We need a welding robot arm with a tilt-and-turn table that builds up steel parts from weld wire, bead on bead. The customers are rail depots and water utilities that remake parts nobody stocks any more. They buy by tender under framework contracts, so the tool face must be the standard one (ISO 9409-1-100-6-M8), and their own fitters must be able to change wearing parts with hand tools. Plan on 100 sets a year.

The arm carries 50 kg at the tool face, reaches 2.5 m to the wrist centre and comes back to a point within 0.1 mm. The table takes 400 kg, with the centre of mass up to 250 mm above its face and 100 mm off centre. Parts are up to 450 mm across. It has to turn endlessly and tilt at least 90° either way, and its face should be no more than 600 mm above the floor for loading. Welding averages 100 A with peaks of 300 A, and that current mustn't go through bearings or earth wires. We also need to watch the weld, probe the part between layers and swap the torch for another tool. Nothing may drop or sag when power or air fails.

It stands indoors in a fenced cell, with heat, spatter and grinding dust. The cell supplies 400 V three-phase, 6 bar air, gas and 1.2 mm wire; the feeder's outlet is about 1.7 m behind the arm's centre, 1.25 m to one side and 1.8 m up. Controller and welding supply belong to the cell. No single lift on site may exceed 700 kg. We're a machine builder with our own milling and turning. We have no dies or presses for large parts, and our boring head doesn't reach the biggest bores.

# The design

## What the loads ask for

Two cases size nearly everything.

- **Arm stretched level, 50 kg centred 200 mm ahead of the tool face.** I estimate 100 kg for the link arm, 90 kg for the forearm with its drives, 35 kg for the wrist and 10 kg of cables. About the shoulder that is 9.81 × (100×0.45 + 90×1.24 + 35×2.06 + 10×1.1 + 50×2.71) ≈ 3,680 Nm.
- **Table on edge with 400 kg.** The work face lies 170 mm above the tilt axis, so the load's centre is 420 mm up and 100 mm off centre: 3,924 N × 0.432 m ≈ 1,690 Nm. The table's own imbalance adds roughly 80 Nm.

## Layout choices

| Question | Chosen | Alternative, and why it loses |
|---|---|---|
| Holding the shoulder | Motor and reducer alone | A counterweight for half the moment, 0.4 m behind the axis, weighs 1,840/(9.81×0.4) ≈ 470 kg. The arm would then exceed the 700 kg lift. |
| Wrist motors | A5 and A6 inside the forearm, turning with A4 | Behind the elbow they save about 50 Nm at the shoulder, but need two more shafts nested down the forearm. |
| Forearm material | Aluminium | A 200 mm barrel with a 9 mm wall, 0.93 m long, weighs 14 kg in aluminium and 36 kg in iron. The extra 22 kg at 1.35 m costs 290 Nm, which the shoulder lacks. |
| Table support | A cheek on each side | With one cheek, 3,924 N × 0.216 m ≈ 850 Nm tips the tilt reducer, and the sag shows at the weld. |
| Turning motor | Hung below the table | Beside the table it would need another transmission and widen the cradle. |

Reach is 175 mm to the shoulder, 1,090 mm to the elbow and √(1,235² + 50²) to the wrist centre: 2,501 mm. The link arm stands to one side and bows outward, so the forearm and its rear motor pass beside it.

## Eight drives

Each axis has a servo with a spring-applied brake, and a cycloidal reducer whose angular-contact bearings carry the next link. For A6, the 50 kg is taken 200 mm off its axis.

| Axis | Needed, Nm | Rated / peak, Nm | Motor torque × reduction |
|---|---|---|---|
| A1 | acceleration | 1,650 / 4,000 | 13 × 155 |
| A2 | 3,680 | 3,700 / 7,000 | 24 × 185 |
| A3 | 1,260 | 1,600 / 3,000 | 13 × 153 |
| A4 | 200 | 300 / 450 | 3 × 139 |
| A5 | 200 | 235 / 450 | 2.4 × 119 |
| A6 | 98 | 150 / 250 | 2.4 × 81 |
| Tilt | 1,770 | 1,900 / 3,800 | 13 × 188 |
| Turn | 390 | 800 / 2,000 | 6.5 × 153, average current limited |

Rated torques are after losses and within each reducer's rating; the peaks are for short moves. Stretched and loaded, the arm has about 850 kg m² about A1, half of it from the payload (50 × 2.89²). Peak torque gives 4,000/850 ≈ 4.7 rad/s², so 180°/s takes 0.7 s.

On A2, A3 and the table, the motor alone carries the input shaft. Its short spline floats 0.14 mm each way in the reducer, against at most 0.09 mm of misalignment between the pilots. These reducer seats are beyond our boring head, so they are milled and each is gauged to H7.

## Getting power down the forearm

The A4 motor sits behind the elbow and drives a spur stage at the forearm's front. At 250°/s its shaft turns at 5,770 rpm. A 24 × 20 mm steel tube 930 mm long would whirl near 4,400 rpm, so I buy a carbon-fibre shaft rated for 6,000.

Mitre gears bring the A5 and A6 drives round to the A5 axis. A toothed belt carries A6 onward. It sits ahead of the 81:1 reducer, which divides its stretch at the tool. The A6 motor must also make up for A5's movement.

## A table that carries welding current

Current enters the steel faceplate through the work's clamps. A copper ring underneath passes it to a sprung 32 mm carbon brush. A 4 mm laminate disc and insulating bushes separate the faceplate from its reducer. A 12 mm refractory disc takes the heat.

The hanging motor sets the tilt axis at 360 mm. Its rear corner swings on √(316² + 59²) ≈ 321.5 mm, and the bed is 330 mm below the axis. The work face comes to 530 mm.

Both cheeks stand in seats milled in one set-up. The drive cheek is dowelled. The slim cheek is shimmed into line, and its self-aligning bearing floats.

## Holding a tool without air

A piston pushes a 15° cam that drives six 12 mm balls into the tool's race. If air fails, a spring holds the cam with about 73 N (6.6 N/mm × 11 mm). Should the load push the cam back, the balls sink only 0.5 mm onto a cylindrical land and still stand 2 mm inside the race. The tool side carries the torch on a collision box, a touch probe and a camera on a ball-jointed strut.

## Pieces, materials and processes

At 100 sets a year, sand casting gives hollow shapes without dies. Castings mostly have 2° draft and 3 mm of stock on machined faces.

| Pieces | Material | Process and what it asks |
|---|---|---|
| Base, column, link arm, cradle | Ductile iron | Sand cast round cores, milled; openings for the cores |
| Arm housing, extension, neck, swing housing | Aluminium A356 | Sand cast, milled; pads where holes go |
| Dome, changer halves, tool and motor plates | Aluminium 6061-T6 | Turned, milled or laser-cut |
| Spur gears, pinions, lock cam and race | 16MnCr5 | Turned, case-hardened; teeth hobbed; pilots, bores and ball ramps ground |
| Wrist shafts | C45 | Bright bar; seal tracks hardened and ground |
| Input shafts, output flange, ball cage | 42CrMo4 | Turned; wear surfaces of shafts and cage hardened |
| Floor plate, bed, cheeks, faceplate | S235 | Flame-cut; all but the floor plate milled |
| Hood, end panel | DC01 | Laser-cut and bent |
| Collector ring; insulating disc | Copper; phenolic laminate | Laser-cut; turned |

Motors, reducers, mitre gears, belt, bearings, seals, torch, camera and probe are bought.

## Cables that twist, hoses that hang

The arm's harness lies in one coil in the base for A1, then rises through the hollow column joint and runs inside the link arm. The wrist motors' cables twist over 0.65 m between two clamps on the A4 axis.

Welding leads, gas and wire run outside in one pack: 3.3 m from torch to a clamp on the link arm, and 3.4 m on to the feeder. Five 10 mm² leads carry 26 A each, 130 A on average. Seven return leads pass through the tilt axis.

## Assembly and service

1. Build the positioner: bed and drive cheek, tilt reducer, cradle, slim cheek, tilt motor, table.
2. On trestles, join column, A1 reducer and base, then add link arm and forearm.
3. Build the wrist on the bench, slide it in from the front and plug its motors through the hatch.
4. Fold the arm, lift it by four M16 points in its foot and screw it to the floor plate.
5. Fit the tooling and lay the hose pack.

The brush comes out from below once its lead and two screws are undone. The belt lies under one cover, and the contact tip unscrews.

## Check against the brief

- **50 kg:** to be tested. On estimated masses A2 needs 3,680 of its 3,700 Nm, so the arm must be weighed.
- **2.5 m reach:** met, 2,501 mm.
- **Within 0.1 mm:** to be tested.
- **400 kg on the table:** tilt needs 1,770 of 1,900 Nm, but the imbalance and the losses in that are estimates, so the cradle must be weighed and the drive's torque measured. The turn reducer's tipping load is to be confirmed with its supplier.
- **Parts 450 mm across:** met, the table is 500 mm.
- **Endless turn, 90° tilt:** met; tilt is ±135°. At the full 135°, a 450 mm part may stand only about 70 mm high before it meets the bed.
- **Face under 600 mm:** met, 530 mm. The price is only about 8.5 mm between the swinging motor and the bed.
- **100 A average, 300 A peaks:** met, 130 A average with 400 A torch and brush. Keeping that current out of bearings and earth wires is not yet met: it holds only while the gap under the faceplate is free of metal dust.
- **Standard tool face:** met, with six M8 on a 100 mm circle, a 63 mm pilot and an 8 mm pin.
- **Cell's supplies:** motors, lock and wire liner are chosen for 400 V, 6 bar and 1.2 mm wire. The pack's clamp comes up to about 3.2 m from the feeder's outlet in a straight line; whether the pack's 3.4 m also cover its bends has still to be worked out.
- **Watching and probing:** camera and touch probe are fitted. That the camera sees the arc, and that the stylus reaches the part before torch or camera touch it, isn't shown yet and must be tried in the model.
- **Tool swap:** partly missed. The changer releases by itself, but the torch stays tethered until its hose pack is freed by hand. Question to the buyer: is that acceptable, or is a coupling for current, gas and wire worth some payload?
- **No drop or sag:** not yet met at the tool changer, and to be tested under full load. Each axis has a brake, but no holding torque is specified yet. Before friction, A2's must hold 3,680/185 ≈ 20 Nm and tilt's 1,770/188 ≈ 9.4 Nm, and the motor orders must say so. If the load overcomes the lock spring without air, the tool stays on but can settle about 0.5 mm at the balls, and more at an off-centre load, as they sink onto the land. 50 kg hung 200 mm off the axis tips on the changer's edge, 70 mm out, and pulls on the balls with 490 N × 270/70 ≈ 1,890 N. Before friction, the 45° race turns that into 1,890 N × tan 15° ≈ 506 N on the cam, so the cam needs a taper shallow enough to lock itself, at the price of a longer stroke and a thicker changer. Whether it holds with greased balls must be tested.
- **700 kg lift:** met, about 560 kg for the arm. Floor plate and positioner travel separately, at an estimated 120 and 400 kg.
- **Wearing parts by hand tools:** met for contact tip, brush and refractory disc. The belt also changes with hand tools, but A6's zero must then be measured anew. Lip seals are pressed in and the large reducers need a hoist, so those are workshop jobs; the buyer must say whether the depots can accept that. The A4 reducer is built to order, so customers should stock a spare.
- **Heat, spatter and grinding dust:** to be tested. The gap between faceplate and cradle rim is 4 mm and open, so metal dust there could bridge the insulation and must be cleaned out. A heat-proof insulating skirt on the faceplate must cover it. The tilt reducer lies only 7 mm under the faceplate's edge, so the skirt can overlap the rim by about 2 mm; whether that keeps the dust out must be tested with the table tilted too. How hot the phenolic disc gets, and how much preload the faceplate's screws then keep, must be calculated before release.

Other trade-offs and open points:

- Full torque and top speed are not available together. On A2 that would take 3,700 Nm × 3.05 rad/s ≈ 11 kW from a 4.5 kW motor.
- Only A2 and A3 have buffers at the ends of their travel. The other limited axes, A1's ±185° among them, rely on the controller alone. A1 needs a trailing hard stop, as it travels more than a full turn, and tilt a fixed one, both sized for full speed and load. The model below still lacks these stops, the shallower lock cam and the faceplate's skirt, and can't be released without all three.
- The hose pack bends too tightly when A6 is wound a full turn with A5 folded. Weld paths must avoid that and leave whole turns to the table. This stays open until the controller bars the combination; the model still allows A6 its full ±350° at any A5 angle.

design.py (build123d, millimetres) builds the pieces and their assembly, and ends with product, the parts list, where each made piece names the folder of its shop programs. Part 1 of 6:

FILE: design.py
"""Six-axis wire-arc welding robot, 50 kg and 2.5 m, with its torch tooling and a tilt-turn positioner."""
import math
from collections import namedtuple
from functools import cache, wraps

from build123d import *


X, Y, Z = Vector(1, 0, 0), Vector(0, 1, 0), Vector(0, 0, 1)

# ---------------------------------------------------------------- axes
PLATE_T = 40  # floor plate under the arm
A2_OUT, A2_HIGH, LINK, A4_UP, FOREARM, FLANGE = 175, 575, 1090, 50, 1235, 185
A1, A2, A3, A4, A5, A6 = -16, 8, 23.5, -60, 33, 1
TABLE_AT = (1510, -565, 360)  # where the positioner's two axes cross
FEEDER = (-1700, 1250, 1800)  # outlet of the wire feeder on the cell's frame, behind the robot

BASE = Pos(0, 0, PLATE_T)
COLUMN = BASE * Rot(0, 0, A1)
LINK_ARM = COLUMN * Pos(A2_OUT, 0, A2_HIGH) * Rot(0, A2, 0)
ARM = LINK_ARM * Pos(0, 0, LINK) * Rot(0, A3, 0)
WRIST = ARM * Pos(FOREARM, 0, A4_UP) * Rot(A4, 0, 0)
SWING = WRIST * Rot(0, A5, 0)
TOOL = SWING * Pos(FLANGE, 0, 0) * Rot(A6, 0, 0) * Location(Plane((0, 0, 0), Z, X))  # z out of the flange, y toward the dome
TABLE = Pos(*TABLE_AT)

# ---------------------------------------------------------------- standards
PITCH = {3: 0.5, 4: 0.7, 5: 0.8, 6: 1, 8: 1.25, 10: 1.5, 12: 1.75, 16: 2, 20: 2.5}
CLEARANCE = {3: 3.4, 4: 4.5, 5: 5.5, 6: 6.6, 8: 9, 10: 11, 12: 13.5, 16: 17.5, 20: 22}
CAP_HEAD = {3: (5.5, 2.5), 4: (7, 3), 5: (8.5, 4), 6: (10, 5), 8: (13, 6), 10: (16, 8), 12: (18, 10), 16: (24, 14), 20: (30, 17)}  # ISO 4762: head, key
SPOT_FACE = {3: 6.5, 4: 8, 5: 10, 6: 11, 8: 15, 10: 18, 12: 20, 16: 26, 20: 36}
KEYS = {12: (4, 4, 2.5, 1.8), 14: (5, 5, 3, 2.3), 24: (8, 7, 4, 3.3)}  # DIN 6885 by shaft: width, height, depth in shaft, depth in hub
LEAD_IN = 0.5
PILOT_PLAY = 0.04  # off the spigot: h6 in H7
DIAMOND_PLAY = 0.005  # off a diamond pin's head, as a share of its diameter
SLIP, JOURNAL = -0.02, 0.01  # on a shaft: under a hub that slides on, and under a bearing that is pressed on

DRAFT, STOCK = 2, 3  # castings: degrees, and stock on machined faces
BACKLASH = 0.08  # off each tooth
BEARINGS = {"6202": (15, 35, 11), "6901": (12, 24, 6), "6808": (40, 52, 7), "2210": (50, 90, 23)}
CIRCLIPS = {24: (1.2, 25.2, 20.4), 35: (1.5, 37, 30.2), 15: (1, 14.3, 18.7)}  # DIN 472 by bore, DIN 471 by shaft: thickness, groove, free edge


# ---------------------------------------------------------------- places
def spot(way, at=(0, 0, 0), x=None):
    """A place on a face: its z is the way out of the face."""
    return Location(Plane(at, x if x is not None else (Y if abs(way.X) > 0.9 else X), way))


def bolt_circle(at, pcd, count=0, start=0, angles=()):
    return [at * Rot(0, 0, a) * Pos(pcd / 2, 0) for a in angles or [start + 360 * k / count for k in range(count)]]


def grid(at, xs, ys):
    return [at * Pos(x, y) for x in xs for y in ys]


def below(spots, depth):
    return [at * Pos(0, 0, -depth) for at in spots]


def behind(spots, depth):
    """The same holes, seen from the far side of a wall."""
    return [at * Pos(0, 0, -depth) * Rot(180, 0, 0) for at in spots]


def seen(spots, frame, other):
    """Places given in one frame, as another frame has them."""
    return [other.inverse() * frame * at for at in spots]


def point(frame, x=0, y=0, z=0):
    return [round(v, 4) for v in (frame * Pos(x, y, z)).position]


def heading(frame, way=Z):
    return [round(v, 7) for v in (frame * Pos(Vector(way).normalized())).position - frame.position]


# ---------------------------------------------------------------- bought drives
Servo = namedtuple("Servo", "name side length pilot pcd screw shaft stub plug kg")
LARGE = Servo("AC servo motor 400 V 4.5 kW, 24 Nm and 21 A at rest, up to 5500 rpm, with 24 V brake, thermistor and resolver", 155, 200, 130, 165, 10, 24, 50, 40, 19)
MEDIUM = Servo("AC servo motor 400 V 3 kW, 13 Nm and 10 A at rest, up to 4800 rpm, with shaft seal 30x47x7, 24 V brake, thermistor and resolver", 126, 240, 110, 130, 8, 24, 50, 23, 13)
SMALL = Servo("AC servo motor 400 V 1 kW, 3 Nm and 2.8 A at rest, up to 6000 rpm, with 24 V brake, thermistor and resolver", 96, 215, 80, 100, 6, 14, 30, 17, 5.5)
SLIM = Servo("AC servo motor 400 V 0.9 kW, 2.4 Nm and 2.5 A at rest, up to 5000 rpm, with 24 V brake, thermistor and resolver", 70, 170, 60, 75, 5, 14, 30, 17, 3.2)

# Along z from the carrier's face. flange: (d, from, to); sleeve, the input: (bore, d, from, to); screws: (size, pitch circle, angles)
Reducer = namedtuple("Reducer", "ratio torque kg d length hub flange sleeve case_screws hub_screws")


def evenly(count):
    return tuple(360 * (k + 0.5) / count for k in range(count))


def clustered(middles, count, step):
    return tuple(m + step * (k - (count - 1) / 2) for m in middles for k in range(count))


GEAR_A1 = Reducer(29, 3100, 64, 340, 125, 300, (410, 65, 93), (80, 110, 10, 130), (12, 378, evenly(18)), (16, 250, evenly(12)))
GEAR_A2 = Reducer(185, 3700, 50, 290, 130, 260, (364, 25, 50), (30.6, 60, 52, 116), (10, 340, evenly(24)), (12, 228, evenly(16)))
GEAR_A3 = Reducer(153, 1600, 21, 220, 95, 192, (262, 25, 45), (30.6, 50, 38, 113), (10, 241, evenly(16)), (12, 134, evenly(12)))
GEAR_A4 = Reducer(29, 490, 6.5, 150, 70, 134, (190, 45, 57), (77, 96, 22, 102), (6, 170, clustered((0, 90, 180, 270), 7, 8.5)), (6, 122, evenly(24)))  # built to order
GEAR_A5 = Reducer(119, 300, 4.2, 118, 52, 100, (154, 19, 41), (0, 26, 5, 46), (5, 131, evenly(12)), (5, 80, clustered((0, 180), 6, 26)))
GEAR_A6 = Reducer(81, 250, 3.6, 118, 48, 100, (144, 9, 31), (0, 26, 14, 49), (5, 130, clustered((270,), 14, 22.5)), (6, 78, evenly(6)))  # no screws under the belt plate
GEAR_TILT = Reducer(35, 1900, 33, 250, 115, 220, (294, 59, 99), (80, 110, 10, 147), (10, 272, evenly(12)), (12, 165, evenly(10)))
THROUGH_BOLTED, CLOSED = (GEAR_A5, GEAR_TILT), {GEAR_A2: (132, 135), GEAR_A5: (57.5, 51)}  # a cover's level and radius

# ---------------------------------------------------------------- gears and shafts
MAIN_MODULE, MAIN_WHEEL, MAIN_PINION = 2, 118, 22
A4_MODULE, A4_WHEEL, A4_PINION = 1.5, 86, 18
MAIN_CENTRES, A4_CENTRES = MAIN_MODULE * (MAIN_WHEEL + MAIN_PINION) / 2, A4_MODULE * (A4_WHEEL + A4_PINION) / 2
MITRE_MODULE, MITRE_TEETH, MITRE_FRONT, MITRE_BACK, MITRE_SCREW = 2, 18, 13, 30, 25  # from the apex
MAIN_WHEEL_SCREWS = bolt_circle(Pos(0, 0, 10), 95, 6)
A4_WHEEL_SCREWS = bolt_circle(Pos(0, 0, 12), 87, 6)
SHAFT, SHAFT_Y = 12, 22  # the wrist's shafts, and their distance from the A4 axis
SEAL_TRACK = 8  # behind its first journal each of them is hardened for a lip seal
MAIN_PINION_SCREW, INPUT_SCREW = -20, -30  # from the motor's face
SERVO_SEAL, PILOT_CORD = (47, -3, 4), 2.5  # where its pinion runs in oil, the motor's own lip seal shuts its shaft, and an O-ring under its pilot shuts its flange
INPUT_HUB, INPUT_HUB_Z, INPUT_FLOOR, INPUT_SEAL = 45, (-66, -8), -56, 62  # the lip seal runs on it
# An input shaft is carried by its motor alone. Its short spline floats 0.14 each way in the reducer's sleeve; the two H7/h6 pilots and their bores are 0.09 out of line at most.
SPLINE_MODULE, SPLINE_TEETH, SPLINE_Z, SPLINE_PLAY, INPUT_NECK = 1.5, 22, (-116, -100), 0.3, 26
TUBE_D, TUBE_BORE, TUBE_SEAT, TUBE_LENGTH = 75, 66, 72, 224
TUBE_SEAL = 95
TORQUE_TUBE = (60, TUBE_D - PILOT_PLAY, 176)  # of the A4 carrier: bore, d, end
COUPLING_D, COUPLING_HUB, COUPLING_GAP, SPIDER_ARM = 30, 14, 12, 6

# ---------------------------------------------------------------- base
FOOT_X, FOOT_Y, FOOT_T, BASE_DECK, BASE_RIM = (-350, 250), 240, 30, 140, 190
FLOOR_PLATE = (700, 560)
BASE_SCREWS = grid(Pos(0, 0, FOOT_T - 2), (-305, -245, 155, 215), (-205, 205))
BASE_PINS = grid(Pos(0, 0, 0), (-180,), (-205, 205))
# The arm is carried folded, A2 at -45 and A3 at 75, with its weight over the middle of the foot. Four M16 take two bolt-on fork pockets,
# or hoist rings (700 kg each) under a spreader; they come off once it is screwed down
BASE_LIFTS = [Pos(x, side * y, FOOT_T - 2) for x, y in ((212, 150), (-195, 175)) for side in (-1, 1)]
PANEL = spot(-X, (FOOT_X[0], 0, 160))
PANEL_T = 3
PANEL_SCREWS = grid(Pos(0, 0, PANEL_T), (-118, 118), (-110, 0, 110))
POWER_INLET, DATA_INLET, EARTH_STUD = Pos(-32, -70), Pos(64, -70), Pos(5, -10)  # on a connector panel
AIR_INLETS, STUD_COLLAR, STUD_NUT, LUG_T = grid(Pos(), (64, 92), (-20,)), 4, 7.6, 2
INLET_CUTOUT, INLET_FLANGE, INLET_HOLES = (108, 35), 5, grid(Pos(), (-65, 65), (-16, 16))  # heavy-duty connector housing, size 24B
TRAY, TRAY_T = spot(-Z, (0, 0, 3.5)), 3  # it closes the foot, and the harness's coil slides on it
TRAY_SCREWS = bolt_circle(Pos(0, 0, TRAY_T), 412, angles=(-130, -78, -26, 26, 78, 130)) + grid(Pos(0, 0, TRAY_T), (-315,), (-126, 126))

# ---------------------------------------------------------------- column
SKIRT_R, SKIRT_Z, DECK_UNDER, DECK = 208, 233, 300, 328
DECK_RIM = spot(X, (SKIRT_R + 1, 0, (DECK_UNDER + DECK) / 2))  # a pad behind the column
DRUM_R, DRUM_Y, DRUM_FACE, DRUM_FLOOR = 175, (114, 225), 120, 142
UPRIGHT = [(318, -15, 160, 66, 184, 100), (400, -8, 240, 112, 204, 76), (480, 8, 296, 123, 211, 58), (575, 20, 320, 124, 213, 44)]  # z, x, x, y, y, front radius
COWL_TOP, COWL_WALL, COWL_EDGE, COWL_END = 478, 10, 9, 132  # the skirt goes on up as a hollow body, and ends in the upright
SADDLE_R, SADDLE_ROWS = 208, [(-216, 535), (-54, 535), (18, 558), (216, 558)]  # the link arm's hub and lugs swing in it: y, height of its centre
SCOOP, SCOOP_R, SCOOP_FLAT = Pos(-58, -176, 366) * Rot(0, 0, -105), 62, 18  # the harness comes out in it, along its x
COWL_PORT, COWL_PORT_SIZE = SCOOP * spot(-X, (-24, 0, 38)), (56, 58)
BAY = [(-260, -96, 0), (-46, -96, 25), (-30, 60, 200), (-30, COWL_END, 0), (260, COWL_END, 0), (260, 260, 0), (-260, 260, 0)]  # for the A1 motor and the converter, open above and behind
SHOULDER = spot(Y, (A2_OUT, 0, A2_HIGH), Z)  # angles count from upright, forward
LUG_R, LUG_D, LUG_ANGLE = 213, 52, 4
LUG_HEEL = 25  # the rib runs on so far behind the stop lug's centre, and roots it in the hub's rim
BUFFERS = [SHOULDER * Rot(0, 0, a) * spot(Y * way, (LUG_R, 0, 92)) for a, way in ((166.5, -1), (-93.5, 1))]
BOX = Pos(-114, 135, DECK)  # resolver converter
BOX_SIZE, BOX_ROOM, BOARD_SIZE, BOARD_Z = (160, 100, 24), (148, 80, 9), (130, 70), 14
BOX_SCREWS = [Pos(x, y, 6) for x, y in ((-24, -25), (40, -25), (40, 25))]
BOARD_POSTS = grid(Pos(0, 0, 6), (-60, 60), (-30, 30))
GASKET_T, LID_T = 1.5, 3
LID_Z = BOX_SIZE[2] + 0.8 * GASKET_T  # the gasket is squeezed by a fifth
LID_HOLES = grid(Pos(), (-64, 0, 64), (-45, 45))
PLUG_ROW = [(-50 + 20 * k, 22) for k in range(6)]
DATA_PLUG, DATA_NETS = (36, -22), ("+24V", "GND", "TX+", "TX-", "RX+", "RX-")
BOARD_SOCKETS, SOCKET_MOUTH, SOCKET_PINS = [Pos(x, y) for x, y in (*PLUG_ROW, DATA_PLUG)], 40, clustered((270,), 7, 49)  # M12, IEC 61076-2-101


def resolver_nets(axis):
    bank = "ARM" if axis in ("A1", "A2", "A3") else "WRIST"  # each bank has an amplifier of its own
    return f"EXC_{bank}+", f"EXC_{bank}-", f"SIN_{axis}", "VMID", f"COS_{axis}", "VMID"


# ---------------------------------------------------------------- link arm
# z, outer face's y and half width, shoulder's y and half width, inner face's y
LINK_ROWS = [(-60, -266, 30, -112, 146, -22), (40, -274, 48, -152, 143, -22), (130, -273, 62, -194, 120, -36), (220, -273, 70, -224, 102, -60),
             (310, -276, 72, -239, 94, -86), (450, -283, 70, -254, 89, -116), (620, -292, 68, -269, 85, -143), (790, -294, 66, -273, 84, -160),
             (920, -280, 68, -256, 88, -157), (1015, -245, 76, -221, 98, -141), (1090, -214, 86, -192, 108, -134)]
LINK_WALL, HUB_R, HUB_FLANGE = 11, 159, (50, 70)
HUB_TIP, HUB_CROWN, HUB_CORNER, HUB_BLEND = -100, 260, 64, 60  # the hub's domed end and its two radii; the beam flows into it on the third
LINK_SOLE, SOLE_EDGE = Pos(0, 0, -54) * Rot(-9, 0, 0), 8  # the foot's underside rises outward
EYE_R, EYE_Y, EYE_FLOOR, CAP_D = 118, (-222, -130), -155, 188
PORT_Z, WINDOW_Z = 36, 943
STOP_R, STOP_ANGLES, STOP_OFF = 163, (131, 202), 55  # the elbow's buffers meet a lug 2 degrees past each end of A3's range
CAP_SCREWS = bolt_circle(Pos(0, 0, 4), 175, 6)
DRESS_BOSSES = [spot(-Y, (x, y, z)) for z, y in ((445, -280), (595, -288)) for x in (-50, 50)]
LINK_PADS = [spot(-Y, (0, -267, 190)), spot(-Y, (0, -285, 832))]  # sunk in the outer face

# ---------------------------------------------------------------- arm housing and extension
ARM_REAR, ARM_SEAM, ARM_END, ARM_WALL = -200, 725, 873, 9
ARM_ROWS = [(ARM_REAR - STOCK, 10, 188, 57, 4.5), (-110, -26, 196, 66, 4), (0, -45, 200, 74, 3.4), (100, -45, 194, 84, 3), (210, -39, 172, 92, 2.5),
            (340, -38, 165, 97, 2.2), (520, -42, 163, 101, 2.05), (ARM_SEAM + STOCK, -47, 161, 103, 2.05)]  # x, z, z, half width, fullness
EXTENSION_ROWS = [(ARM_SEAM - STOCK, 57, 103.5), (790, 56, 102), (840, 54, 99.5), (ARM_END + STOCK, 50, 95)]  # x, centre z, radius
ELBOW_R, ELBOW_Y, ELBOW_RING = 143, (-85, 80), 34
BUFFER_BLOCK, BLOCK_SIZE = spot(-Y) * Rot(0, 0, 36) * Pos(STOP_R, 0, 126), (38, 84)
ELBOW_BUFFERS = [BUFFER_BLOCK * Rot(0, 0, a) * Pos(0, BLOCK_SIZE[1] / 2) * Rot(DRAFT, 0, 0) * spot(Y, (0, 0, -13)) for a in (0, 180)]
SCALLOP = Pos(680, -42, 147)  # for an eye that steadies the bare arm housing while it is fitted
SEAM = spot(X, (ARM_SEAM, 0, A4_UP))
SEAM_HOLES, SEAM_PINS = bolt_circle(SEAM, 168, 4, 45), bolt_circle(SEAM, 170, 2)
SEAM_SCREWS = below(SEAM_HOLES, ARM_SEAM - ARM_END)
AIR_UNION, UNION_LENGTH = Pos(838, 0, A4_UP) * Rot(25, 0, 0) * spot(-Z, (0, 0, -96)), 28  # the recoil hoses start here
UNION_PORTS = grid(spot(X, (UNION_LENGTH / 2, 0, 20)), (-11, 0, 11), (0,))  # two for air, one for the lock's switch
HATCH, HATCH_SIZE, HATCH_RIM, HATCH_T = spot(Y, (380, 104, 60)), (300, 108), 18, 3  # a hand reaches the wrist motors' plugs through it
HATCH_SCREWS = grid(Pos(0, 0, HATCH_T), (-120, -40, 40, 120), (-45, 45))
HOSE_CLIPS, CLIP_EYE, CLIP_T = HATCH_SCREWS[1::6], Pos(0, 13, 6), 2
A4_SHAFT = spot(X, (0, 0, A4_UP + A4_CENTRES), Z)
BULKHEAD = (765, 780)  # it closes the A4 gear case
A4_PINION_END, A4_BEARING_X, A4_TEETH_X = 740, (786, 797, 808), (815, 831)
TOP_PADS = [(-40, 207, 70, 64), (318, 192, 50, 76)]  # for the wire feeder: x, z, length, width
SIDE_BOSSES = [spot(-Y, (318, -100, 78))]
GROMMET = spot(-X, (ARM_REAR, 0, A4_UP))
DUCT_D, DUCT_BORE, DUCT_LENGTH = 40, 36, 245  # keeps the wrist's cables off the A3 input shaft

# ---------------------------------------------------------------- wrist
NECK_FLANGE, NECK_R = (-305, -291), 73
NECK_ROWS = [(-296, 51, 50, 26), (-210, 49, 44, 21), (-110, 46, 35, 16), (-30, 44, 30, 13)]  # x, half width, half height, facet
NECK_DIMPLE, DIMPLE_R = Pos(-262, -50.5, -47.5), 20  # cast into one facet, by the flange
HEAD_R, HEAD_Y, HEAD_BORE, NECK_BEARING_X = 56, (-47, 62), 68, -38
END_CAPS, END_CAP_D, END_CAP_DEEP = grid(spot(X, (HEAD_R, 0, 0)), (-SHAFT_Y, SHAFT_Y), (0,)), 26, 9  # the shafts go in here
DOME_R, RING_Y, DOME_WALL, DOME_HIGH = 84, (-66, -52), 34, 60
SWING_FRONT, SWING_R, LAY_X = 140, 71, 92
THROAT_ROWS = [(30, -65, -40, 72, 4), (62, -66, -22, 68, 3.5), (95, -67, 10, 66, 2.8), (130, -68, 50, 66, 2.1)]  # x, y, y, half height, fullness
BELT_Y, BELT_PLATE_T, PULLEY_D, COVER_HIGH = 64, 8, 37, 29
BELT_SIDE = spot(Y, (0, BELT_Y, 0))
BELT_PLATE_SCREWS = grid(Pos(0, 0, BELT_PLATE_T), (76, 114), (-24, 24))
TENSIONER, TENSIONER_D, TENSIONER_HIGH, ECCENTRIC = Pos(LAY_X / 2, 11.6, BELT_PLATE_T), 27.5, 17, 2  # at mid travel the belt's pitch line is 305 long
TENSIONER_SCREW = TENSIONER * Pos(ECCENTRIC, 0, TENSIONER_HIGH)
BELT_PLATE_PINS = [Pos(95, y) for y in (-25, 25)]
DOWEL_POSITION = 0.02  # the zone of a reamed hole where both locating fits are round
COVER_SCREWS = [Pos(x, y, COVER_HIGH - 4) for x, y in ((-31, 0), (20, -32), (20, 32), (58, -33), (58, 33), (125, 0))]
PACK_X, PACK_T, PACK_D, PACK_PILOT = (-481, -543, -771), 8, 124, 2  # front faces of the wrist motors' three plates
SHORT_POSTS, LONG_POSTS = grid(Pos(), (-26, 26), (-46, 46)), grid(Pos(), (-10, 10), (-52, 52))
POST_D, POST_LENGTHS = 12, [a - PACK_T - b + 2 * PACK_PILOT for a, b in zip(PACK_X, PACK_X[1:])]
PACK_SCREWS = bolt_circle(Pos(0, 0, PACK_T), 68, angles=clustered((90, 270), 4, 25))
FLANGE_D, FLANGE_T = 125, 14
TOOL_SCREWS, TOOL_PIN = bolt_circle(Pos(), 100, 6), bolt_circle(Pos(), 100, 1, 90)  # ISO 9409-1-100-6-M8

# ---------------------------------------------------------------- tooling
ADAPTER_T, MASTER_T, HALF_T, TOOL_PLATE_T = 10, 46, 34, 12
CHANGER_D, CHANGER_FLATS = 152, 140
COUPLED = ADAPTER_T + MASTER_T
PLATE_Z = COUPLED + HALF_T
PLATE_FACE, PLATE_END = PLATE_Z + TOOL_PLATE_T, 106
LOCK_BALL, BALL_AT, BALL_PLAY = 12, (19.5, 17), 0.2  # its centre as (r, z) from the coupling face, where it bears on the far wall of its hole
LOCK_BALLS = [Rot(0, 0, a - 15) * spot(X, (BALL_AT[0], 0, COUPLED + BALL_AT[1])) for a in evenly(6)]
CAGE_D, CAGE_BORE, CAGE_FLANGE, CAGE_Z, CAGE_HARD = 45.8, 29, 83, (-7, -1, 28), 20.5  # its seat, flange and nose; hardened from there to the nose
CAGE_SCREWS, RACE_SCREWS = bolt_circle(Pos(0, 0, CAGE_Z[1]), 70, 6, 0), bolt_circle(Pos(0, 0, 16), 68, 6, 30)
PLATE_SCREWS, GUIDE_PINS = bolt_circle(Pos(0, 0, 5), 124, 6, 30), bolt_circle(Pos(), 130, 2)
AIR_PORTS = [spot(-Y, (x, -CHANGER_FLATS / 2, z)) for x, z in ((-9, 7.5), (9, 29.6))]  # to lock, to unlock
# (r, z) from the coupling face. The cam's 15 degree taper draws the tool up; 2 mm of its travel either way take up 0.5 mm of tolerance and wear.
# Without air its land still holds the balls out.
LOCK_STROKE, LOCK_SPARE, CYLINDER_D, CYLINDER_FLOOR = 8, 2, 60, -15
CAM_RAMP, RACE_RAMP = [(14.4, 8.5), (14.4, 12.85), (13, 18.07), (13, 20), (9, 24)], [(23, 8.5), (23, 12.01), (26.99, 16)]
CORD, GLAND_DEEP, GLAND_WIDE = 2, 1.6, 2.7  # O-rings, squeezed by a fifth
SPRING_WIRE, SPRING_D, SPRING_COILS, SPRING_FREE, SPRING_Z = 2, 18, 6, 41, (-2, 28)  # without air it keeps the lock shut with 70 N
SENSOR_PORTS = [Rot(0, 0, a) * spot(X, (CHANGER_D / 2, 0, z)) for a, z in ((-150, 26), (45, 21))]  # the master's opens into the cylinder and finds the piston's skirt, the tool half's finds the cage home
SENSOR_LENGTH, SENSOR_TAIL, SENSOR_BORE, SENSOR_GAP = 57, 15, 7, 0.8
GUIDE_BUSH = (15, 16)
CRASH_BOX, CRASH_LENGTH = Pos(8, 0, PLATE_FACE), 60
CRASH_SCREWS = bolt_circle(Pos(0, 0, 8), 104, 4, 0)
TORCH_X, TORCH_SLANT, NECK_BEND, NECK_RADIUS, NECK_LEGS = 14, 30, 22, 60, (24, 44)
TORCH = Pos(TORCH_X, 105, 118) * Rot(TORCH_SLANT, 0, 0)
TORCH_RINGS = [(40, 47, 12, 26, 1), (36, 56, 108, 150, 14), (24, 28, 156, 176, 1)]  # thread, d, from, to, nose
SHUT_LINE, TORCH_SEAMS = 0.8, [(30, -53), (42, -36), (42, -16), (44, -2), (53, 66), (53, 102)]  # between the shells of its housing: d, z
TORCH_SOCKETS = [spot(X, (26.5, 0, z)) for z in (58, 76, 42)]  # for the crash box, the probe and the tool half's switch
TORCH_NECK = TORCH * Pos(0, 0, 166)
TORCH_TAIL, GUARD_D, GUARD_RADIUS, GUARD_BEND, GUARD_RIBS, GUARD_CUFF = -58, 30, 55, 66, 11, 14  # the hose pack, with the wire's liner in it, enters on the torch's axis through a ribbed kink guard
KINK_GUARD = Rot(0, 0, -48) * spot(-Z, (0, 0, TORCH_TAIL))
GUARD_STEPS = [KINK_GUARD * Pos(GUARD_RADIUS, 0) * Rot(0, GUARD_BEND * k / GUARD_RIBS, 0) * Pos(-GUARD_RADIUS, 0) for k in range(1, GUARD_RIBS + 1)]
PACK_INLET = GUARD_STEPS[-1] * Pos(0, 0, GUARD_CUFF)
BREAKOUT = PACK_INLET * Rot(0, 0, -25) * spot(X, (GUARD_D / 2 + 2, 0, -GUARD_CUFF / 2))  # for the camera's leads
NOZZLE = TORCH_NECK * Pos(0, -NECK_RADIUS, NECK_LEGS[0]) * Rot(NECK_BEND, 0, 0) * Pos(0, NECK_RADIUS, NECK_LEGS[1])
HOLDER_T, TORCH_FLAT = 14, 24
HOLDER = spot(X, (TORCH_X - TORCH_FLAT - HOLDER_T, 0, PLATE_FACE + CRASH_LENGTH))
HOLDER_SCREWS = grid(Pos(TORCH_X - TORCH_FLAT - HOLDER_T / 2, 0, PLATE_FACE + CRASH_LENGTH + 14), (0,), (-14, 10))
TORCH_SCREWS = [TORCH * spot(-X, (-TORCH_FLAT - HOLDER_T + 7, 0, s)) for s in (72, 94)]
PARK_WEB, PARK_T = spot(X, (PLATE_END, 0, PLATE_Z)), 20
PARK_TOP = spot(Y, (PLATE_END, 50, PLATE_Z), Z)
PARK_WEB_SCREWS, PARK_TOP_SCREWS = grid(Pos(0, 6, PARK_T - 6), (-30, 5, 40), (0,)), grid(Pos(0, 10, 6), (30, 90), (0,))
PROBE = spot(-Y, (98, -CHANGER_D / 2, PLATE_Z + TOOL_PLATE_T / 2))
BALL_D, BALL_NECK, BALL_PITCH, BALL_HIGH = 18, 9, 32, 42
KNUCKLE_SIZE, KNUCKLE_T, KNUCKLE_GAP, KNUCKLE_EDGE, KNUCKLE_NOTCH = (39, 27), 14, 4, 3, 11  # a ball's neck swings in the notch at each end
STRUT_FOOT, STRUT_FOOT_D, STRUT_D = Pos(80, -39, PLATE_FACE), 44, 19
STRUT_BENDS, STRUT_LINK = ((175, 75, 180), (-114, 44, -40), (231, 104, 180)), 133  # turn and bend at each knuckle, and the side of its cap; ball to ball
STRUT_SCREWS = bolt_circle(Pos(0, 0, 8), 32, 2, 90)
KNUCKLE_SCREWS = grid(Pos(), (-4.5, 4.5), (0,))
CAMERA_SIZE, CAMERA_TURN, CAMERA_PLATE_T = (144, 42, 42), 81, 8
CAMERA_BACK, CAMERA_LID = 47, 5  # a lid closes its top and its bottom
CAMERA_SOCKETS = [spot(-X, (-CAMERA_BACK - 8, y, 22)) for y in (-10, 10)]
CAMERA_SCREWS = grid(Pos(), (-34, 34), (-12, 12))


def strut():
    """Places of the knuckles, the links and the camera's foot, from ball to ball."""
    at, knuckles, links = STRUT_FOOT * Pos(0, 0, BALL_HIGH), [], []
    for (turn, bend, side), length in zip(STRUT_BENDS, (STRUT_LINK, STRUT_LINK, BALL_HIGH)):
        at = at * Rot(0, 0, turn) * Rot(0, bend / 2, 0) * Pos(0, 0, BALL_PITCH / 2)
        knuckles.append(at * Rot(0, 0, side) * spot(X, x=Z))
        links.append(at := at * Pos(0, 0, BALL_PITCH / 2) * Rot(0, bend / 2, 0))
        at = at * Pos(0, 0, length)
    return knuckles, links[:2], at * Rot(0, 0, CAMERA_TURN)


KNUCKLES, LINKS, CAMERA = strut()

# ---------------------------------------------------------------- positioner, from where its axes cross
BED_X, BED_Y, BED_T = (-775, 340), 220, 30
BED_ANCHORS, BED_LIFTS = [grid(Pos(0, 0, BED_T), xs, (-185, 185)) for xs in ((BED_X[0] + 35, -230, BED_X[1] - 40), (-365, 170))]  # M20 floor anchors; M16 for hoist rings
BED = BED_T - TABLE_AT[2]
CHEEK_X, CHEEK_R, SUPPORT_X, SUPPORT_R = (-415, -315), 150, (253, 293), 100
# Both cheeks stand in seats that are milled into the bed in one set-up. The drive cheek's milled foot is dowelled and screwed there, and nothing is welded afterwards
BED_SEAT = 2
CHEEK_SEAT = BED - BED_SEAT
CHEEK_SOLE = spot(-Z, (sum(CHEEK_X) / 2, 0, CHEEK_SEAT))
CHEEK_HOLES, CHEEK_PINS, CHEEK_GRIP = grid(CHEEK_SOLE, (-26, 26), (-118, 0, 118)), grid(CHEEK_SOLE, (0,), (-80, 80)), 11
RAMP_TOP, RAMP_SLOPE, RAMP_T, RAMP_WIDE, RAMP_FOOT = -207, 35, 5, 280, 30  # it sheds spatter away from the cheek's foot
RAMP_TOE = CHEEK_X[1] + (RAMP_TOP - BED) / math.tan(math.radians(RAMP_SLOPE))
RAMP_SCREWS = grid(Pos(round(RAMP_TOE) + RAMP_FOOT / 2, 0, BED + RAMP_T), (0,), (-110, 0, 110))
GEAR_COVER_T = 20
GEAR_COVER_SCREWS = [*bolt_circle(Pos(0, 0, 13), 266, angles=(-30, 30, 90, 150, 210)), *grid(Pos(0, -205, 13), (-72, 72), (0,))]
GEAR_COVER_PINS = bolt_circle(Pos(), 266, 2)
CHEEK_FOOT, SHIM_T = (120, 314, 20), 2  # the slim cheek is shimmed and slid into line with the trunnion, then screwed down
SHIM = Pos(sum(SUPPORT_X) / 2, 0, CHEEK_SEAT)
FOOT_HOLES, SUPPORT_FOOT = grid(Pos(), (-30, 30), (-127, 127)), CHEEK_SEAT + SHIM_T + CHEEK_FOOT[2]
TRUNNION_BEARING = spot(X, (SUPPORT_X[0] + 7, 0, 0))
HOOD_X, HOOD_R, HOOD_FOOT, SHEET, BEND_R = (-705, -415), 128, 195, 2, 3
HOOD_SCREWS = grid(Pos(0, 0, BED + SHEET), (-680, -440), (-182, 182))
END_PANEL = spot(-X, (HOOD_X[0] + SHEET, 0, -60), -Y)
END_SCREWS = grid(Pos(HOOD_X[0] - 20, 0, BED + SHEET), (0,), (-90, 90))
END_FOOT, END_SOCKETS, RETURN_INLET, STAY_HOLE = 34, Rot(0, 0, 180), Pos(-30, 122), Pos(0, 122)
RETURN_HOLE, RETURN_KEY, RETURN_D, RETURN_BACK = 30.5, (4.5, 18), 40, 6  # the welding socket's insulating body passes the panel, and its key stands in a notch: width, reach
PANEL_STAY, PANEL_STAY_LENGTH = END_PANEL * STAY_HOLE * Rot(0, 180, 0), CHEEK_X[0] - HOOD_X[0] - SHEET  # it props the panel on the gear cover and carries the cables
STAY_FOOT = behind([PANEL_STAY], -PANEL_STAY_LENGTH)
DRIVE_CHEEK, GEAR_COVER = spot(X, (CHEEK_X[0], 0, 0)), spot(-X, (CHEEK_X[0] + GEAR_COVER_T, 0, 0), -Y)
CABINET_Y, CABINET_Z = -162, (-288, 34)
BOWL_R, BOWL_Z, KEEL, CRADLE_X, CRADLE_WALL = 222, (34, 128), (-44, -160, 226, 112), (-216, 248), 11  # keel: z, x, x, half width
TURN_DECK, TURN_MOTOR_Z = 85, -76
TABLE_D, TABLE_Z, FACEPLATE_T, DISC_T = 500, 134, 24, 12
FACEPLATE = Pos(0, 0, TABLE_Z - 2)
INSULATOR_D, INSULATOR_T, FACEPLATE_WEB = 200, 4, 7  # the faceplate is insulated from its reducer, so no welding current passes a bearing or an earth wire
RING_SCREWS = bolt_circle(spot(-Z, (0, 0, -6)), 280, 6)
RIM_THREADS, *WORK_THREADS = [bolt_circle(Pos(0, 0, FACEPLATE_T + 2), pcd, 6, 30) for pcd in (466, 350, 230)]  # the work's clamps, and its current, go in here
CRADLE_CLAMP, RETURN_CLAMP = spot(-Z, (-76, 0, TURN_MOTOR_Z)) * Rot(0, 0, -25), spot(-Z, (-72, 30, TURN_MOTOR_Z))
GUARD_SCREWS = bolt_circle(spot(X, (-200, 0, 0)), 239, angles=(175, 235))  # they blank the threads for a spatter guard
BRUSH, BRUSH_D, BRUSH_CAP = Pos(0, 168, -16), 32, 26  # a cartridge that comes out from below
BRUSH_SCREWS = grid(spot(-Z, (0, 0, -6)), (-32, 32), (0,))

# ---------------------------------------------------------------- where the drives sit
A1_DRIVE = COLUMN * spot(Z, (0, 0, BASE_DECK), -X)
TILT_DRIVE = TABLE * spot(-X, (CRADLE_X[0], 0, 0), -Z)
A4_DRIVE = ARM * spot(-X, (FOREARM + NECK_FLANGE[0], 0, A4_UP), Z)
CASE = {"A1": A1_DRIVE, "A2": LINK_ARM * spot(-Y, (0, DRUM_FACE, 0), Z), "A3": ARM * spot(Y, (0, EYE_Y[1], 0)), "A4": A4_DRIVE,
        "A5": SWING * spot(-Y, (0, HEAD_Y[0], 0)), "A6": SWING * spot(-X, (FLANGE - FLANGE_T, 0, 0), Z), "tilt": TILT_DRIVE, "turn": TABLE * spot(-Z, (0, 0, TABLE_Z - INSULATOR_T), -Y)}
CARRIER = {"A1": BASE * Pos(0, 0, BASE_DECK), "A2": COLUMN * spot(-Y, (A2_OUT, DRUM_FACE, A2_HIGH), -Z), "A3": LINK_ARM * spot(Y, (0, EYE_Y[1], LINK)),
           "A4": WRIST * spot(-X, (NECK_FLANGE[0], 0, 0)), "A5": WRIST * spot(-Y, (0, HEAD_Y[0], 0), Z), "A6": TOOL * spot(-Z, (0, 0, -FLANGE_T)), "tilt": TILT_DRIVE, "turn": CASE["turn"]}
INPUT = {**CASE, "A2": CARRIER["A2"], "A5": CARRIER["A5"]}
GEARS = {"A1": GEAR_A1, "A2": GEAR_A2, "A3": GEAR_A3, "A4": GEAR_A4, "A5": GEAR_A5, "A6": GEAR_A6, "tilt": GEAR_TILT, "turn": GEAR_A3}
MOTOR = {"A1": COLUMN * spot(Z, (-MAIN_CENTRES, 0, 322), -X), "A2": COLUMN * spot(Y, (A2_OUT, DRUM_FLOOR, A2_HIGH), -Z), "A3": ARM * spot(Y, (0, ELBOW_Y[1], 0)),
         "A4": ARM * spot(-X, (ARM_REAR, 0, A4_UP + A4_CENTRES)), "A5": WRIST * spot(-X, (PACK_X[1] - PACK_T, -SHAFT_Y, 0), -Y), "A6": WRIST * spot(-X, (PACK_X[2] - PACK_T, SHAFT_Y, 0), -Y),
         "tilt": TABLE * spot(-X, (CHEEK_X[0], 0, -MAIN_CENTRES), -Y), "turn": TABLE * spot(-Z, (0, 0, TURN_MOTOR_Z), -Y)}
SERVOS = {"A1": MEDIUM, "A2": LARGE, "A3": MEDIUM, "A4": SMALL, "A5": SLIM, "A6": SLIM, "tilt": MEDIUM, "turn": MEDIUM}
ROTOR = {**MOTOR, "A1": MOTOR["A1"] * Rot(0, 0, 180 / MAIN_PINION)}  # a tooth gap toward the wheel


def case_holes(axis, rear=False):
    """The screw holes of a reducer's flange, on its front or rear face."""
    (_, front, back), (_, pcd, angles) = GEARS[axis].flange, GEARS[axis].case_screws
    holes = bolt_circle(CASE[axis] * Pos(0, 0, back), pcd, angles=angles)
    return holes if rear else behind(holes, back - front)


def hub_holes(axis, rear=False):
    """The screw holes of a reducer's carrier, on its front or rear face."""
    holes = bolt_circle(CARRIER[axis] * Pos(0, 0, GEARS[axis].length), GEARS[axis].hub_screws[1], angles=GEARS[axis].hub_screws[2])
    return holes if rear else behind(holes, GEARS[axis].length)


def facing(spots, frame):
    """Holes of one piece, on the face of the piece that it lies against."""
    return seen(behind(spots, 0), Pos(), frame)


def motor_screws(*axes):
    return [at for axis in axes for at in bolt_circle(MOTOR[axis] * Pos(0, 0, SERVOS[axis].screw + 3), SERVOS[axis].pcd, 4, 45)]


# The link arm overhangs the top of the A2 ring: there the screws come from the column's side.
A2_OPEN = [k for k, a in enumerate(GEAR_A2.case_screws[2]) if 60 < a < 300]
BUSH_SEATS = below(hub_holes("turn"), -INSULATOR_T - FACEPLATE_WEB)
DOME = SWING * spot(-Y, (0, RING_Y[0], 0))
DOME_SCREWS = [Rot(0, 0, a) * spot(X, (DOME_R - 0.3, 0, 14)) for a in clustered((40, 140, 220, 320), 5, 10)]
DOME_PAD = Pos(0, -75, DOME_WALL + 1)  # for a cable holder; screws blank its threads
DOME_PAD_SCREWS = grid(DOME_PAD, (-13, 13), (0,))
MITRES = [WRIST * spot(-X, (0, -SHAFT_Y, 0), -Y), WRIST * spot(-Y, (0, -SHAFT_Y, 0), Z), WRIST * spot(-X, (0, SHAFT_Y, 0), -Y),
          WRIST * spot(Y, (0, SHAFT_Y, 0), Z), SWING * spot(Y, (LAY_X, 0, 0)), SWING * spot(X, (LAY_X, 0, 0), Z)]
PULLEY_Y = BELT_Y + BELT_PLATE_T
PULLEYS = [MITRES[3] * Pos(0, 0, PULLEY_Y - SHAFT_Y), MITRES[4] * Pos(0, 0, PULLEY_Y)]
SHAFT_ENDS = {**{axis: PACK_T - x - SLIM.stub - COUPLING_GAP for axis, x in zip(("A5", "A6"), PACK_X[1:])}, "cross": PULLEY_Y + 24 - SHAFT_Y, "lay": PULLEY_Y + 24}
SHAFT_JOURNALS = {**dict.fromkeys(("A5", "A6"), (-NECK_BEARING_X, 2 - PACK_X[0])), "cross": (MITRE_BACK, PULLEY_Y - 6 - SHAFT_Y), "lay": (MITRE_BACK, PULLEY_Y - 6)}
A4_LINE = ARM * A4_SHAFT * Rot(0, 0, 180 / A4_PINION)
PACK = [WRIST * spot(-X, (x, 0, 0), Y * side) for x, side in zip(PACK_X, (1, -1, 1))]
COUPLINGS = [at * Pos(0, 0, -SLIM.stub - COUPLING_GAP / 2) for at in (MOTOR["A5"], MOTOR["A6"], A4_LINE * spot(-Z, (0, 0, ARM_REAR)))]  # z toward the motor
NECK_CIRCLIPS = [*grid(spot(X, (NECK_BEARING_X, 0, 0)), (-SHAFT_Y, SHAFT_Y), (0,)), spot(Y, (0, SHAFT_Y + MITRE_BACK + 6, 0)), spot(Y, (0, PULLEY_Y - 6 - CIRCLIPS[24][0], 0))]
LAY_CIRCLIP = spot(Y, (LAY_X, MITRE_BACK + 6, 0))  # it takes the thrust of the lay shaft's mitre gear
# Two stays hold the wrist motors' cables on the A4 axis, 0.65 m apart; between them the cables twist freely
STAY_LENGTH, STAY_REACH = 250, 40
STAY_SEAT = bolt_circle(Pos(0, 0, PACK_T), 2 * STAY_REACH, 1, 240)
STAYS = [PACK[2] * STAY_SEAT[0], ARM * GROMMET * Pos(STAY_REACH, 0)]

# ---------------------------------------------------------------- holes that screw the large pieces to their milling fixtures
FIXTURE_D = 7.5
FIXTURES = {"base deck": bolt_circle(Pos(0, 0, BASE_DECK + 3 + STOCK), 140, 4, 45), "base foot": grid(Pos(0, 0, FOOT_T), (-140, 115), (-222, 222)),
            "skirt": bolt_circle(Pos(0, 0, DECK + 5), 374, angles=(100, 120, 140, 320, 340)),
            "keel": grid(spot(-Z, (0, 0, KEEL[0])), (146, 180), (-60, 0, 60)),
            "cheek": grid(spot(-Z, (0, -275, 0)), (-70, 70), (0,)), "drive cheek": [spot(-Z, (side * x, y, 0)) for x, y in ((55, -310), (105, -225)) for side in (-1, 1)],
            "bed": grid(Pos(0, 0, BED_T), (-560, -270, 120), (-200, 200))}

# ---------------------------------------------------------------- oil plugs, zeroing cartridges, earth bolts and cable clamps, on their seats
OIL_PLUGS = {"column": [Pos(128, -70, DECK + 1), Pos(-58, -28, DECK - 2), *[SHOULDER * Rot(0, 0, a) * Pos(r, 0, DRUM_FLOOR) for a, r in ((0, 92), (157.5, 110))]],  # A1's filler and vent, A2's filler and drain
             "dome": [Pos(-10, 25, DOME_HIGH - 6)]}
# Passages from the far side, as (mouth, depth): A1's drain, under a well beside the guide tube; the tilt drive's drain, from the pinion's sump, and its filler, at the oil's level
PASSAGE_D, OIL_WELL = 14.5, Pos(0, 48, BASE_DECK)
OIL_PASSAGES = {"base": [(spot(Y, (0, 208, BASE_DECK - 14)), 164)], "cheek": [(spot(X, (CHEEK_R, -163, 40)), 146), (Rot(0, 0, 30) * spot(X, (CHEEK_R, 0, 57)), 32)]}
# ports of the wrist's three oil rooms, with taper plugs sunk in them
PORTS, PORT_SUNK = {"extension": [Pos(800, 0, A4_UP) * Rot(a, 0, 0) * Pos(0, 0, r) for a, r in ((-70, 104), (180, 96))], "neck": [Pos(0, SHAFT_Y + MITRE_SCREW, HEAD_R)],
                    "swing": [Rot(130, 0, 0) * Pos(98, 0, 77)], "dome": [Pos(-4, -53, 52.5)]}, 2.5
# An axis is at zero when the marks on its two links line up; that finds the motor's turn, and its resolver does the rest
MARK_D = 2
ZERO_MARKS = {"base": [spot(Y, (0, 205.5, 180))], "column": [spot(Y, (0, SKIRT_R, 243)), SHOULDER * Rot(0, 0, -45) * spot(X, (DRUM_R, 0, 130))],
              "link": [spot(Y, x=Z) * Rot(0, 0, -45) * spot(X, (GEAR_A2.flange[0] / 2, 0, 62)), spot(-X, (-EYE_R, -135, LINK))], "arm": [spot(-X, (5 - ELBOW_R, -78, 0))],
              "extension": [spot(Y, (865, 96.5, A4_UP))], "neck": [spot(Y, (-298, NECK_R, 0)), spot(-Y, (-92, -46, 0))],
              "swing": [spot(-X, (-DOME_R, -59, 0)), spot(-Z, (134, 0, -SWING_R))], "flange": [spot(-X, (-FLANGE_D / 2, 0, -10))],
              "cheek": [spot(X, (CHEEK_R, 0, 90))], "cradle": [spot(Y, (-213, 127, 0)), spot(Y, (0, BOWL_R, 120))], "faceplate": [spot(Y, (0, TABLE_D / 2, 8))]}
# The cartridges seat the targets by which the zeros are measured anew after a change of motor or belt.
CARTRIDGES = {"column": [Rot(0, 0, 206) * DECK_RIM], "link": [spot(-Y, (124, -22, -124)), spot(-Y, (37, -152, LINK + 128))],
              "arm": [spot(-Y, (436, -103, 72))], "dome": [Pos(73, 0, DOME_WALL + 2)], "swing": [spot(-Y, (108, -69, 0))]}
EARTH_BOLTS = {"column": Rot(0, 0, 222) * DECK_RIM * Rot(0, 0, 40), "link": spot(-Y, (0, -170, 962), -X), "arm": spot(Y, (0, ELBOW_Y[1], 76)),  # the lug lies along x
               "base": spot(-X, (-252, 25, 200), -Z), "bed": spot(Z, (-610, 20, BED), -X), "cradle": spot(-Z, (-72, -28, TURN_MOTOR_Z), (-1, -1, 0))}
EARTH_FRAMES = {"column": COLUMN, "link": LINK_ARM, "arm": ARM, "base": BASE, "bed": TABLE, "cradle": TABLE}
EARTH_SEAT = 4
RISER_REACH, RISER_HIGH = 62, 32
RISER_CLAMP = Rot(0, 0, 155) * Pos(RISER_REACH, 0, DECK - 2)  # its ring stands over the guide tube
# spot face, length of the stem, bore, and the angle that a swivel head is locked at; the bundle runs along the eye's x
Clamp = namedtuple("Clamp", "at stem bore lean", defaults=[0])
CLAMPS = {"base": [Clamp(spot(-Z, (-150, 0, BASE_DECK - 28), (1, -1, 0)), 82, 32)],
          "column": [Clamp(SCOOP * Pos(0, 0, -2) * Rot(0, 0, -10), 40, 28)],
          "link": [Clamp(spot(-Y, (0, -104, PORT_Z), (-1, 0, 3)), 55, 26), Clamp(spot(-Y, (0, -176, WINDOW_Z - 13), (4, 0, 7)), 66, 26, 50)],
          "arm": [Clamp(spot(-Y, (335, -92, 22), (4, 0, 7)), 42, 26, 35), Clamp(spot(-Z, (250, 0, -42), (-1, 2, 0)), 30, 26), Clamp(spot(Y, (110, 88, 110)), 30, 20), Clamp(spot(Y, (-165, 66, 100)), 30, 20)]}
# The hose pack slides through a guide on the forearm and one on the link arm, and is clamped behind them. Before the clamp hangs the loop that A3 to A6 draw on
PACK_GUIDES = {"arm": spot(Y, (645, 102, 26), (1, 0, 1)), "link": spot(Y, (-138, -156, 510), (3, 0, -1))}
GUIDE_STEM, GUIDE_BORE, GUIDE_BEND, GUIDE_FLARE, GUIDE_WALL, GUIDE_EAR = 48, 38, 80, 32, 7, 8
GUIDE_EYES = [frame * at * Pos(0, 0, GUIDE_STEM) for frame, at in zip((ARM, LINK_ARM), PACK_GUIDES.values())]
GUIDE_SCREWS = grid(Pos(0, 0, GUIDE_EAR), (0,), (-32, 32))
PACK_CLAMP, PACK_REACH, PACK_HIGH = Pos(-83, -157, 630) * Rot(0, 0, 60) * spot(Y), 36, 175


# ================================================================ features
# A machined feature is cut from the part being built and noted on it, for the thread lists and the programs.
_noted, FEATURES = [], {}


def piece(make):
    """Builds a piece once, and keeps its machined features with it."""
    @cache
    @wraps(make)
    def built(*sizes):
        _noted.append([])
        part = make(*sizes)
        FEATURES[id(part)] = _noted.pop()
        return part
    return built


def note(kind, **sizes):
    if _noted:
        _noted[-1].append(dict(kind=kind, **sizes))


def spun(profile):
    """A solid of revolution about z. A corner is (r, z); (r, z, radius) is reached by an arc."""
    with BuildPart() as part:
        with BuildSketch(Plane.XZ):
            with BuildLine():
                for a, b in zip(profile, [*profile[1:], profile[0]]):
                    if len(b) == 3:
                        RadiusArc(a[:2], b[:2], b[2])
                    elif math.dist(a[:2], b) > 1e-6:
                        Line(a[:2], b)
            make_face()
        revolve(axis=Axis.Z)
    return part.part.solid()


def stepped(outside, inside=(), edge=LEAD_IN):
    """The profile of steps (diameter, from z, to z), with a chamfer on every outer corner."""
    corners = [(d / 2, z) for d, *ends in outside for z in ends]
    corners += [(d / 2, z) for d, *ends in (inside or [(0, outside[0][1], outside[-1][2])]) for z in ends][::-1]
    profile = []
    for a, b, c in zip([corners[-1], *corners], corners, [*corners[1:], corners[0]]):
        come, go = Vector(b) - Vector(a), Vector(c) - Vector(b)
        if edge and b[0] and come.cross(go).Z > 0 and min(come.length, go.length) > 1.5 * edge:
            profile += [tuple(Vector(b) + way.normalized() * edge)[:2] for way in (-come, go)]
        else:
            profile.append(b)
    return profile


def turned(profile):
    note("turned", profile=profile)
    add(spun(profile))


def plate(outline, thickness):
    """A prism on z = 0."""
    note("plate", outline=outline.face(), thickness=thickness)
    extrude(outline, thickness, dir=Z)

def barrel(way, centre, d, start, end):
    """A cylinder along an axis, from start to end past its centre."""
    return Solid.make_cylinder(d / 2, end - start, Plane(spot(way, Vector(centre) + way * start)))


def block(x, y, z):
    return Solid.make_box(x[1] - x[0], y[1] - y[0], z[1] - z[0], Plane((x[0], y[0], z[0])))


def disc(d, hole=0):
    return Face(Wire.make_circle(d / 2), [Wire.make_circle(hole / 2)] if hole else [])


def rounded(corners):
    """The face within corners (x, y, radius)."""
    ends, edges = [], []
    for a, b, c in zip([corners[-1], *corners], corners, [*corners[1:], corners[0]]):
        at = Vector(b[:2])
        u, v = (Vector(a[:2]) - at).normalized(), (Vector(c[:2]) - at).normalized()
        half = math.radians(u.get_angle(v)) / 2
        ends.append((at + u * b[2] / math.tan(half), at + (u + v).normalized() * b[2] * (1 / math.sin(half) - 1), at + v * b[2] / math.tan(half)))
    for arc, following in zip(ends, [*ends[1:], ends[0]]):
        if (arc[0] - arc[2]).length > 1e-6:
            edges.append(Edge.make_three_point_arc(*arc))
        if (arc[2] - following[0]).length > 1e-6:
            edges.append(Edge.make_line(arc[2], following[0]))
    return Face(Wire(edges))


def oblong(width, height, radius, x=0, y=0):
    return rounded([(x + u * width / 2, y + v * height / 2, radius) for u, v in ((1, -1), (1, 1), (-1, 1), (-1, -1))])


def sink(tool, spots):
    add([at * tool for at in spots], mode=Mode.SUBTRACT, clean=False)


def pocket(at, outline, depth, above=0):
    """Takes all away within an outline, from above a face to a depth under it."""
    note("pocket", at=at, outline=outline.face(), depth=depth, above=above)
    sink(Solid.extrude(Pos(0, 0, -depth) * outline.face(), Z * (depth + above)), [at])


def seat(at, d, depth, above=0, cored=False, lead=LEAD_IN):
    """An H7 bore with a lead-in, and a shoulder to stop on."""
    note("seat", at=at, d=d, depth=depth, above=above, cored=cored, lead=lead)
    mouth = [(d / 2, above)] if above else [(d / 2, -lead), (d / 2 + lead, 0)]
    sink(spun([(0, -depth), (d / 2, -depth), *mouth, (0, above)]), [at])


def drill_point(d, angle=140):
    return d / 2 / math.tan(math.radians(angle / 2))


def drilled(spots, d, depth, above=0, flat=False, reamed=False, angle=140):
    note("drilled", spots=spots, d=d, depth=depth, above=above, flat=flat, reamed=reamed)
    pilot = depth + (angle == 140)  # on the mill the drill runs 1 mm ahead of the reamer
    foot = [(0, -pilot - drill_point(d - 0.3, angle)), (d / 2 - 0.15, -pilot), (d / 2 - 0.15, -depth)] if reamed else [(0, -depth - (0 if flat else drill_point(d, angle)))]
    sink(spun([*foot, (d / 2, -depth), (d / 2, above), (0, above)]), spots)


def screw_holes(spots, size, depth, sunk=0):
    """Clearance holes under screw heads that bear at the spots, spot-faced from sunk above."""
    if sunk:
        drilled(spots, SPOT_FACE[size], 0, sunk, flat=True)
    drilled(spots, CLEARANCE[size], depth + 1)


def countersunk(spots, size, depth, above=0):
    """For ISO 10642 heads that lie flush at the spots."""
    r, head = CLEARANCE[size] / 2, 1.12 * size
    note("countersunk", spots=below(spots, -above), d=2 * r, depth=depth + above + 1, head=2 * (head + above))
    sink(spun([(0, -depth - 1), (r, -depth - 1), (r, r - head), (head + above, above), (0, above)]), spots)


def back_face(at, inner, outer, width):
    """A groove under a flange, whose underside is at the spot."""
    note("back face", at=at, inner=inner, outer=outer, width=width)
    sink(prism(Pos(0, 0, -width), disc(outer + 20, inner), width), [at])


def circlip_groove(at, bore):
    """For a DIN 472 ring that stands on the spot."""
    thickness, d, _ = CIRCLIPS[bore]
    note("groove", at=at, bore=bore, d=d, width=thickness + 0.1)
    sink(Solid.make_cylinder(d / 2, thickness + 0.1), [at])


def tapped(spots, size, depth, pitch=None, through=False):
    pitch = pitch or PITCH[size]
    core, deep = round(size - pitch + 0.001, 1), depth + (4 if through else 3) * pitch
    note("tapped", spots=spots, d=size, pitch=pitch, depth=depth, core=core, deep=deep, past=2.2 * pitch * through)
    sink(spun([(0, -deep - drill_point(core)), (core / 2, -deep), (core / 2, -depth), (size / 2, -depth), (size / 2, 0), (0, 0)]), spots)


def keyway(shaft, start, end):
    """DIN 6885 keyway in a bore along z, on the +x side."""
    width, _, _, depth = KEYS[shaft]
    note("keyway", width=width, to=shaft / 2 + depth, start=start, end=end)
    add(block((0, shaft / 2 + depth), (-width / 2, width / 2), (start, end)), mode=Mode.SUBTRACT)


def key_seat(shaft, middle, length):
    """DIN 6885 seat in a shaft along z, on the +x side."""
    width, _, depth, _ = KEYS[shaft]
    pocket(spot(X, (shaft / 2, 0, middle)), oblong(width, length, width / 2), depth)


def threaded(at, size, length, pitch=None):
    """An outer thread, from a spot downward."""
    note("threaded", spots=[at], d=size, pitch=pitch or PITCH[size], depth=length)


def oval(x0, x1, half, fullness):
    """A section from x0 to x1: an ellipse at fullness 2, nearly square at 6. Both halves lean away from the parting, y = 0."""
    edges, lean = [], math.tan(math.radians(DRAFT))
    for side in (1, -1):
        points = []
        for k in range(13):
            u, v = math.cos(math.pi * k / 12), math.sin(math.pi * k / 12) * (k < 12)
            reach = (abs(u) ** fullness + v ** fullness) ** (-1 / fullness)
            points.append(((x0 + x1) / 2 + side * ((x1 - x0) / 2 - lean * half * v * reach) * u * reach, side * half * v * reach))
        step = math.dist(*points[:2])
        edges.append(Edge.make_spline(points, [Vector(-lean, way) * side * step for way in (1, -1)], parameters=list(range(13)), scale=False))
    return Face(Wire(edges))
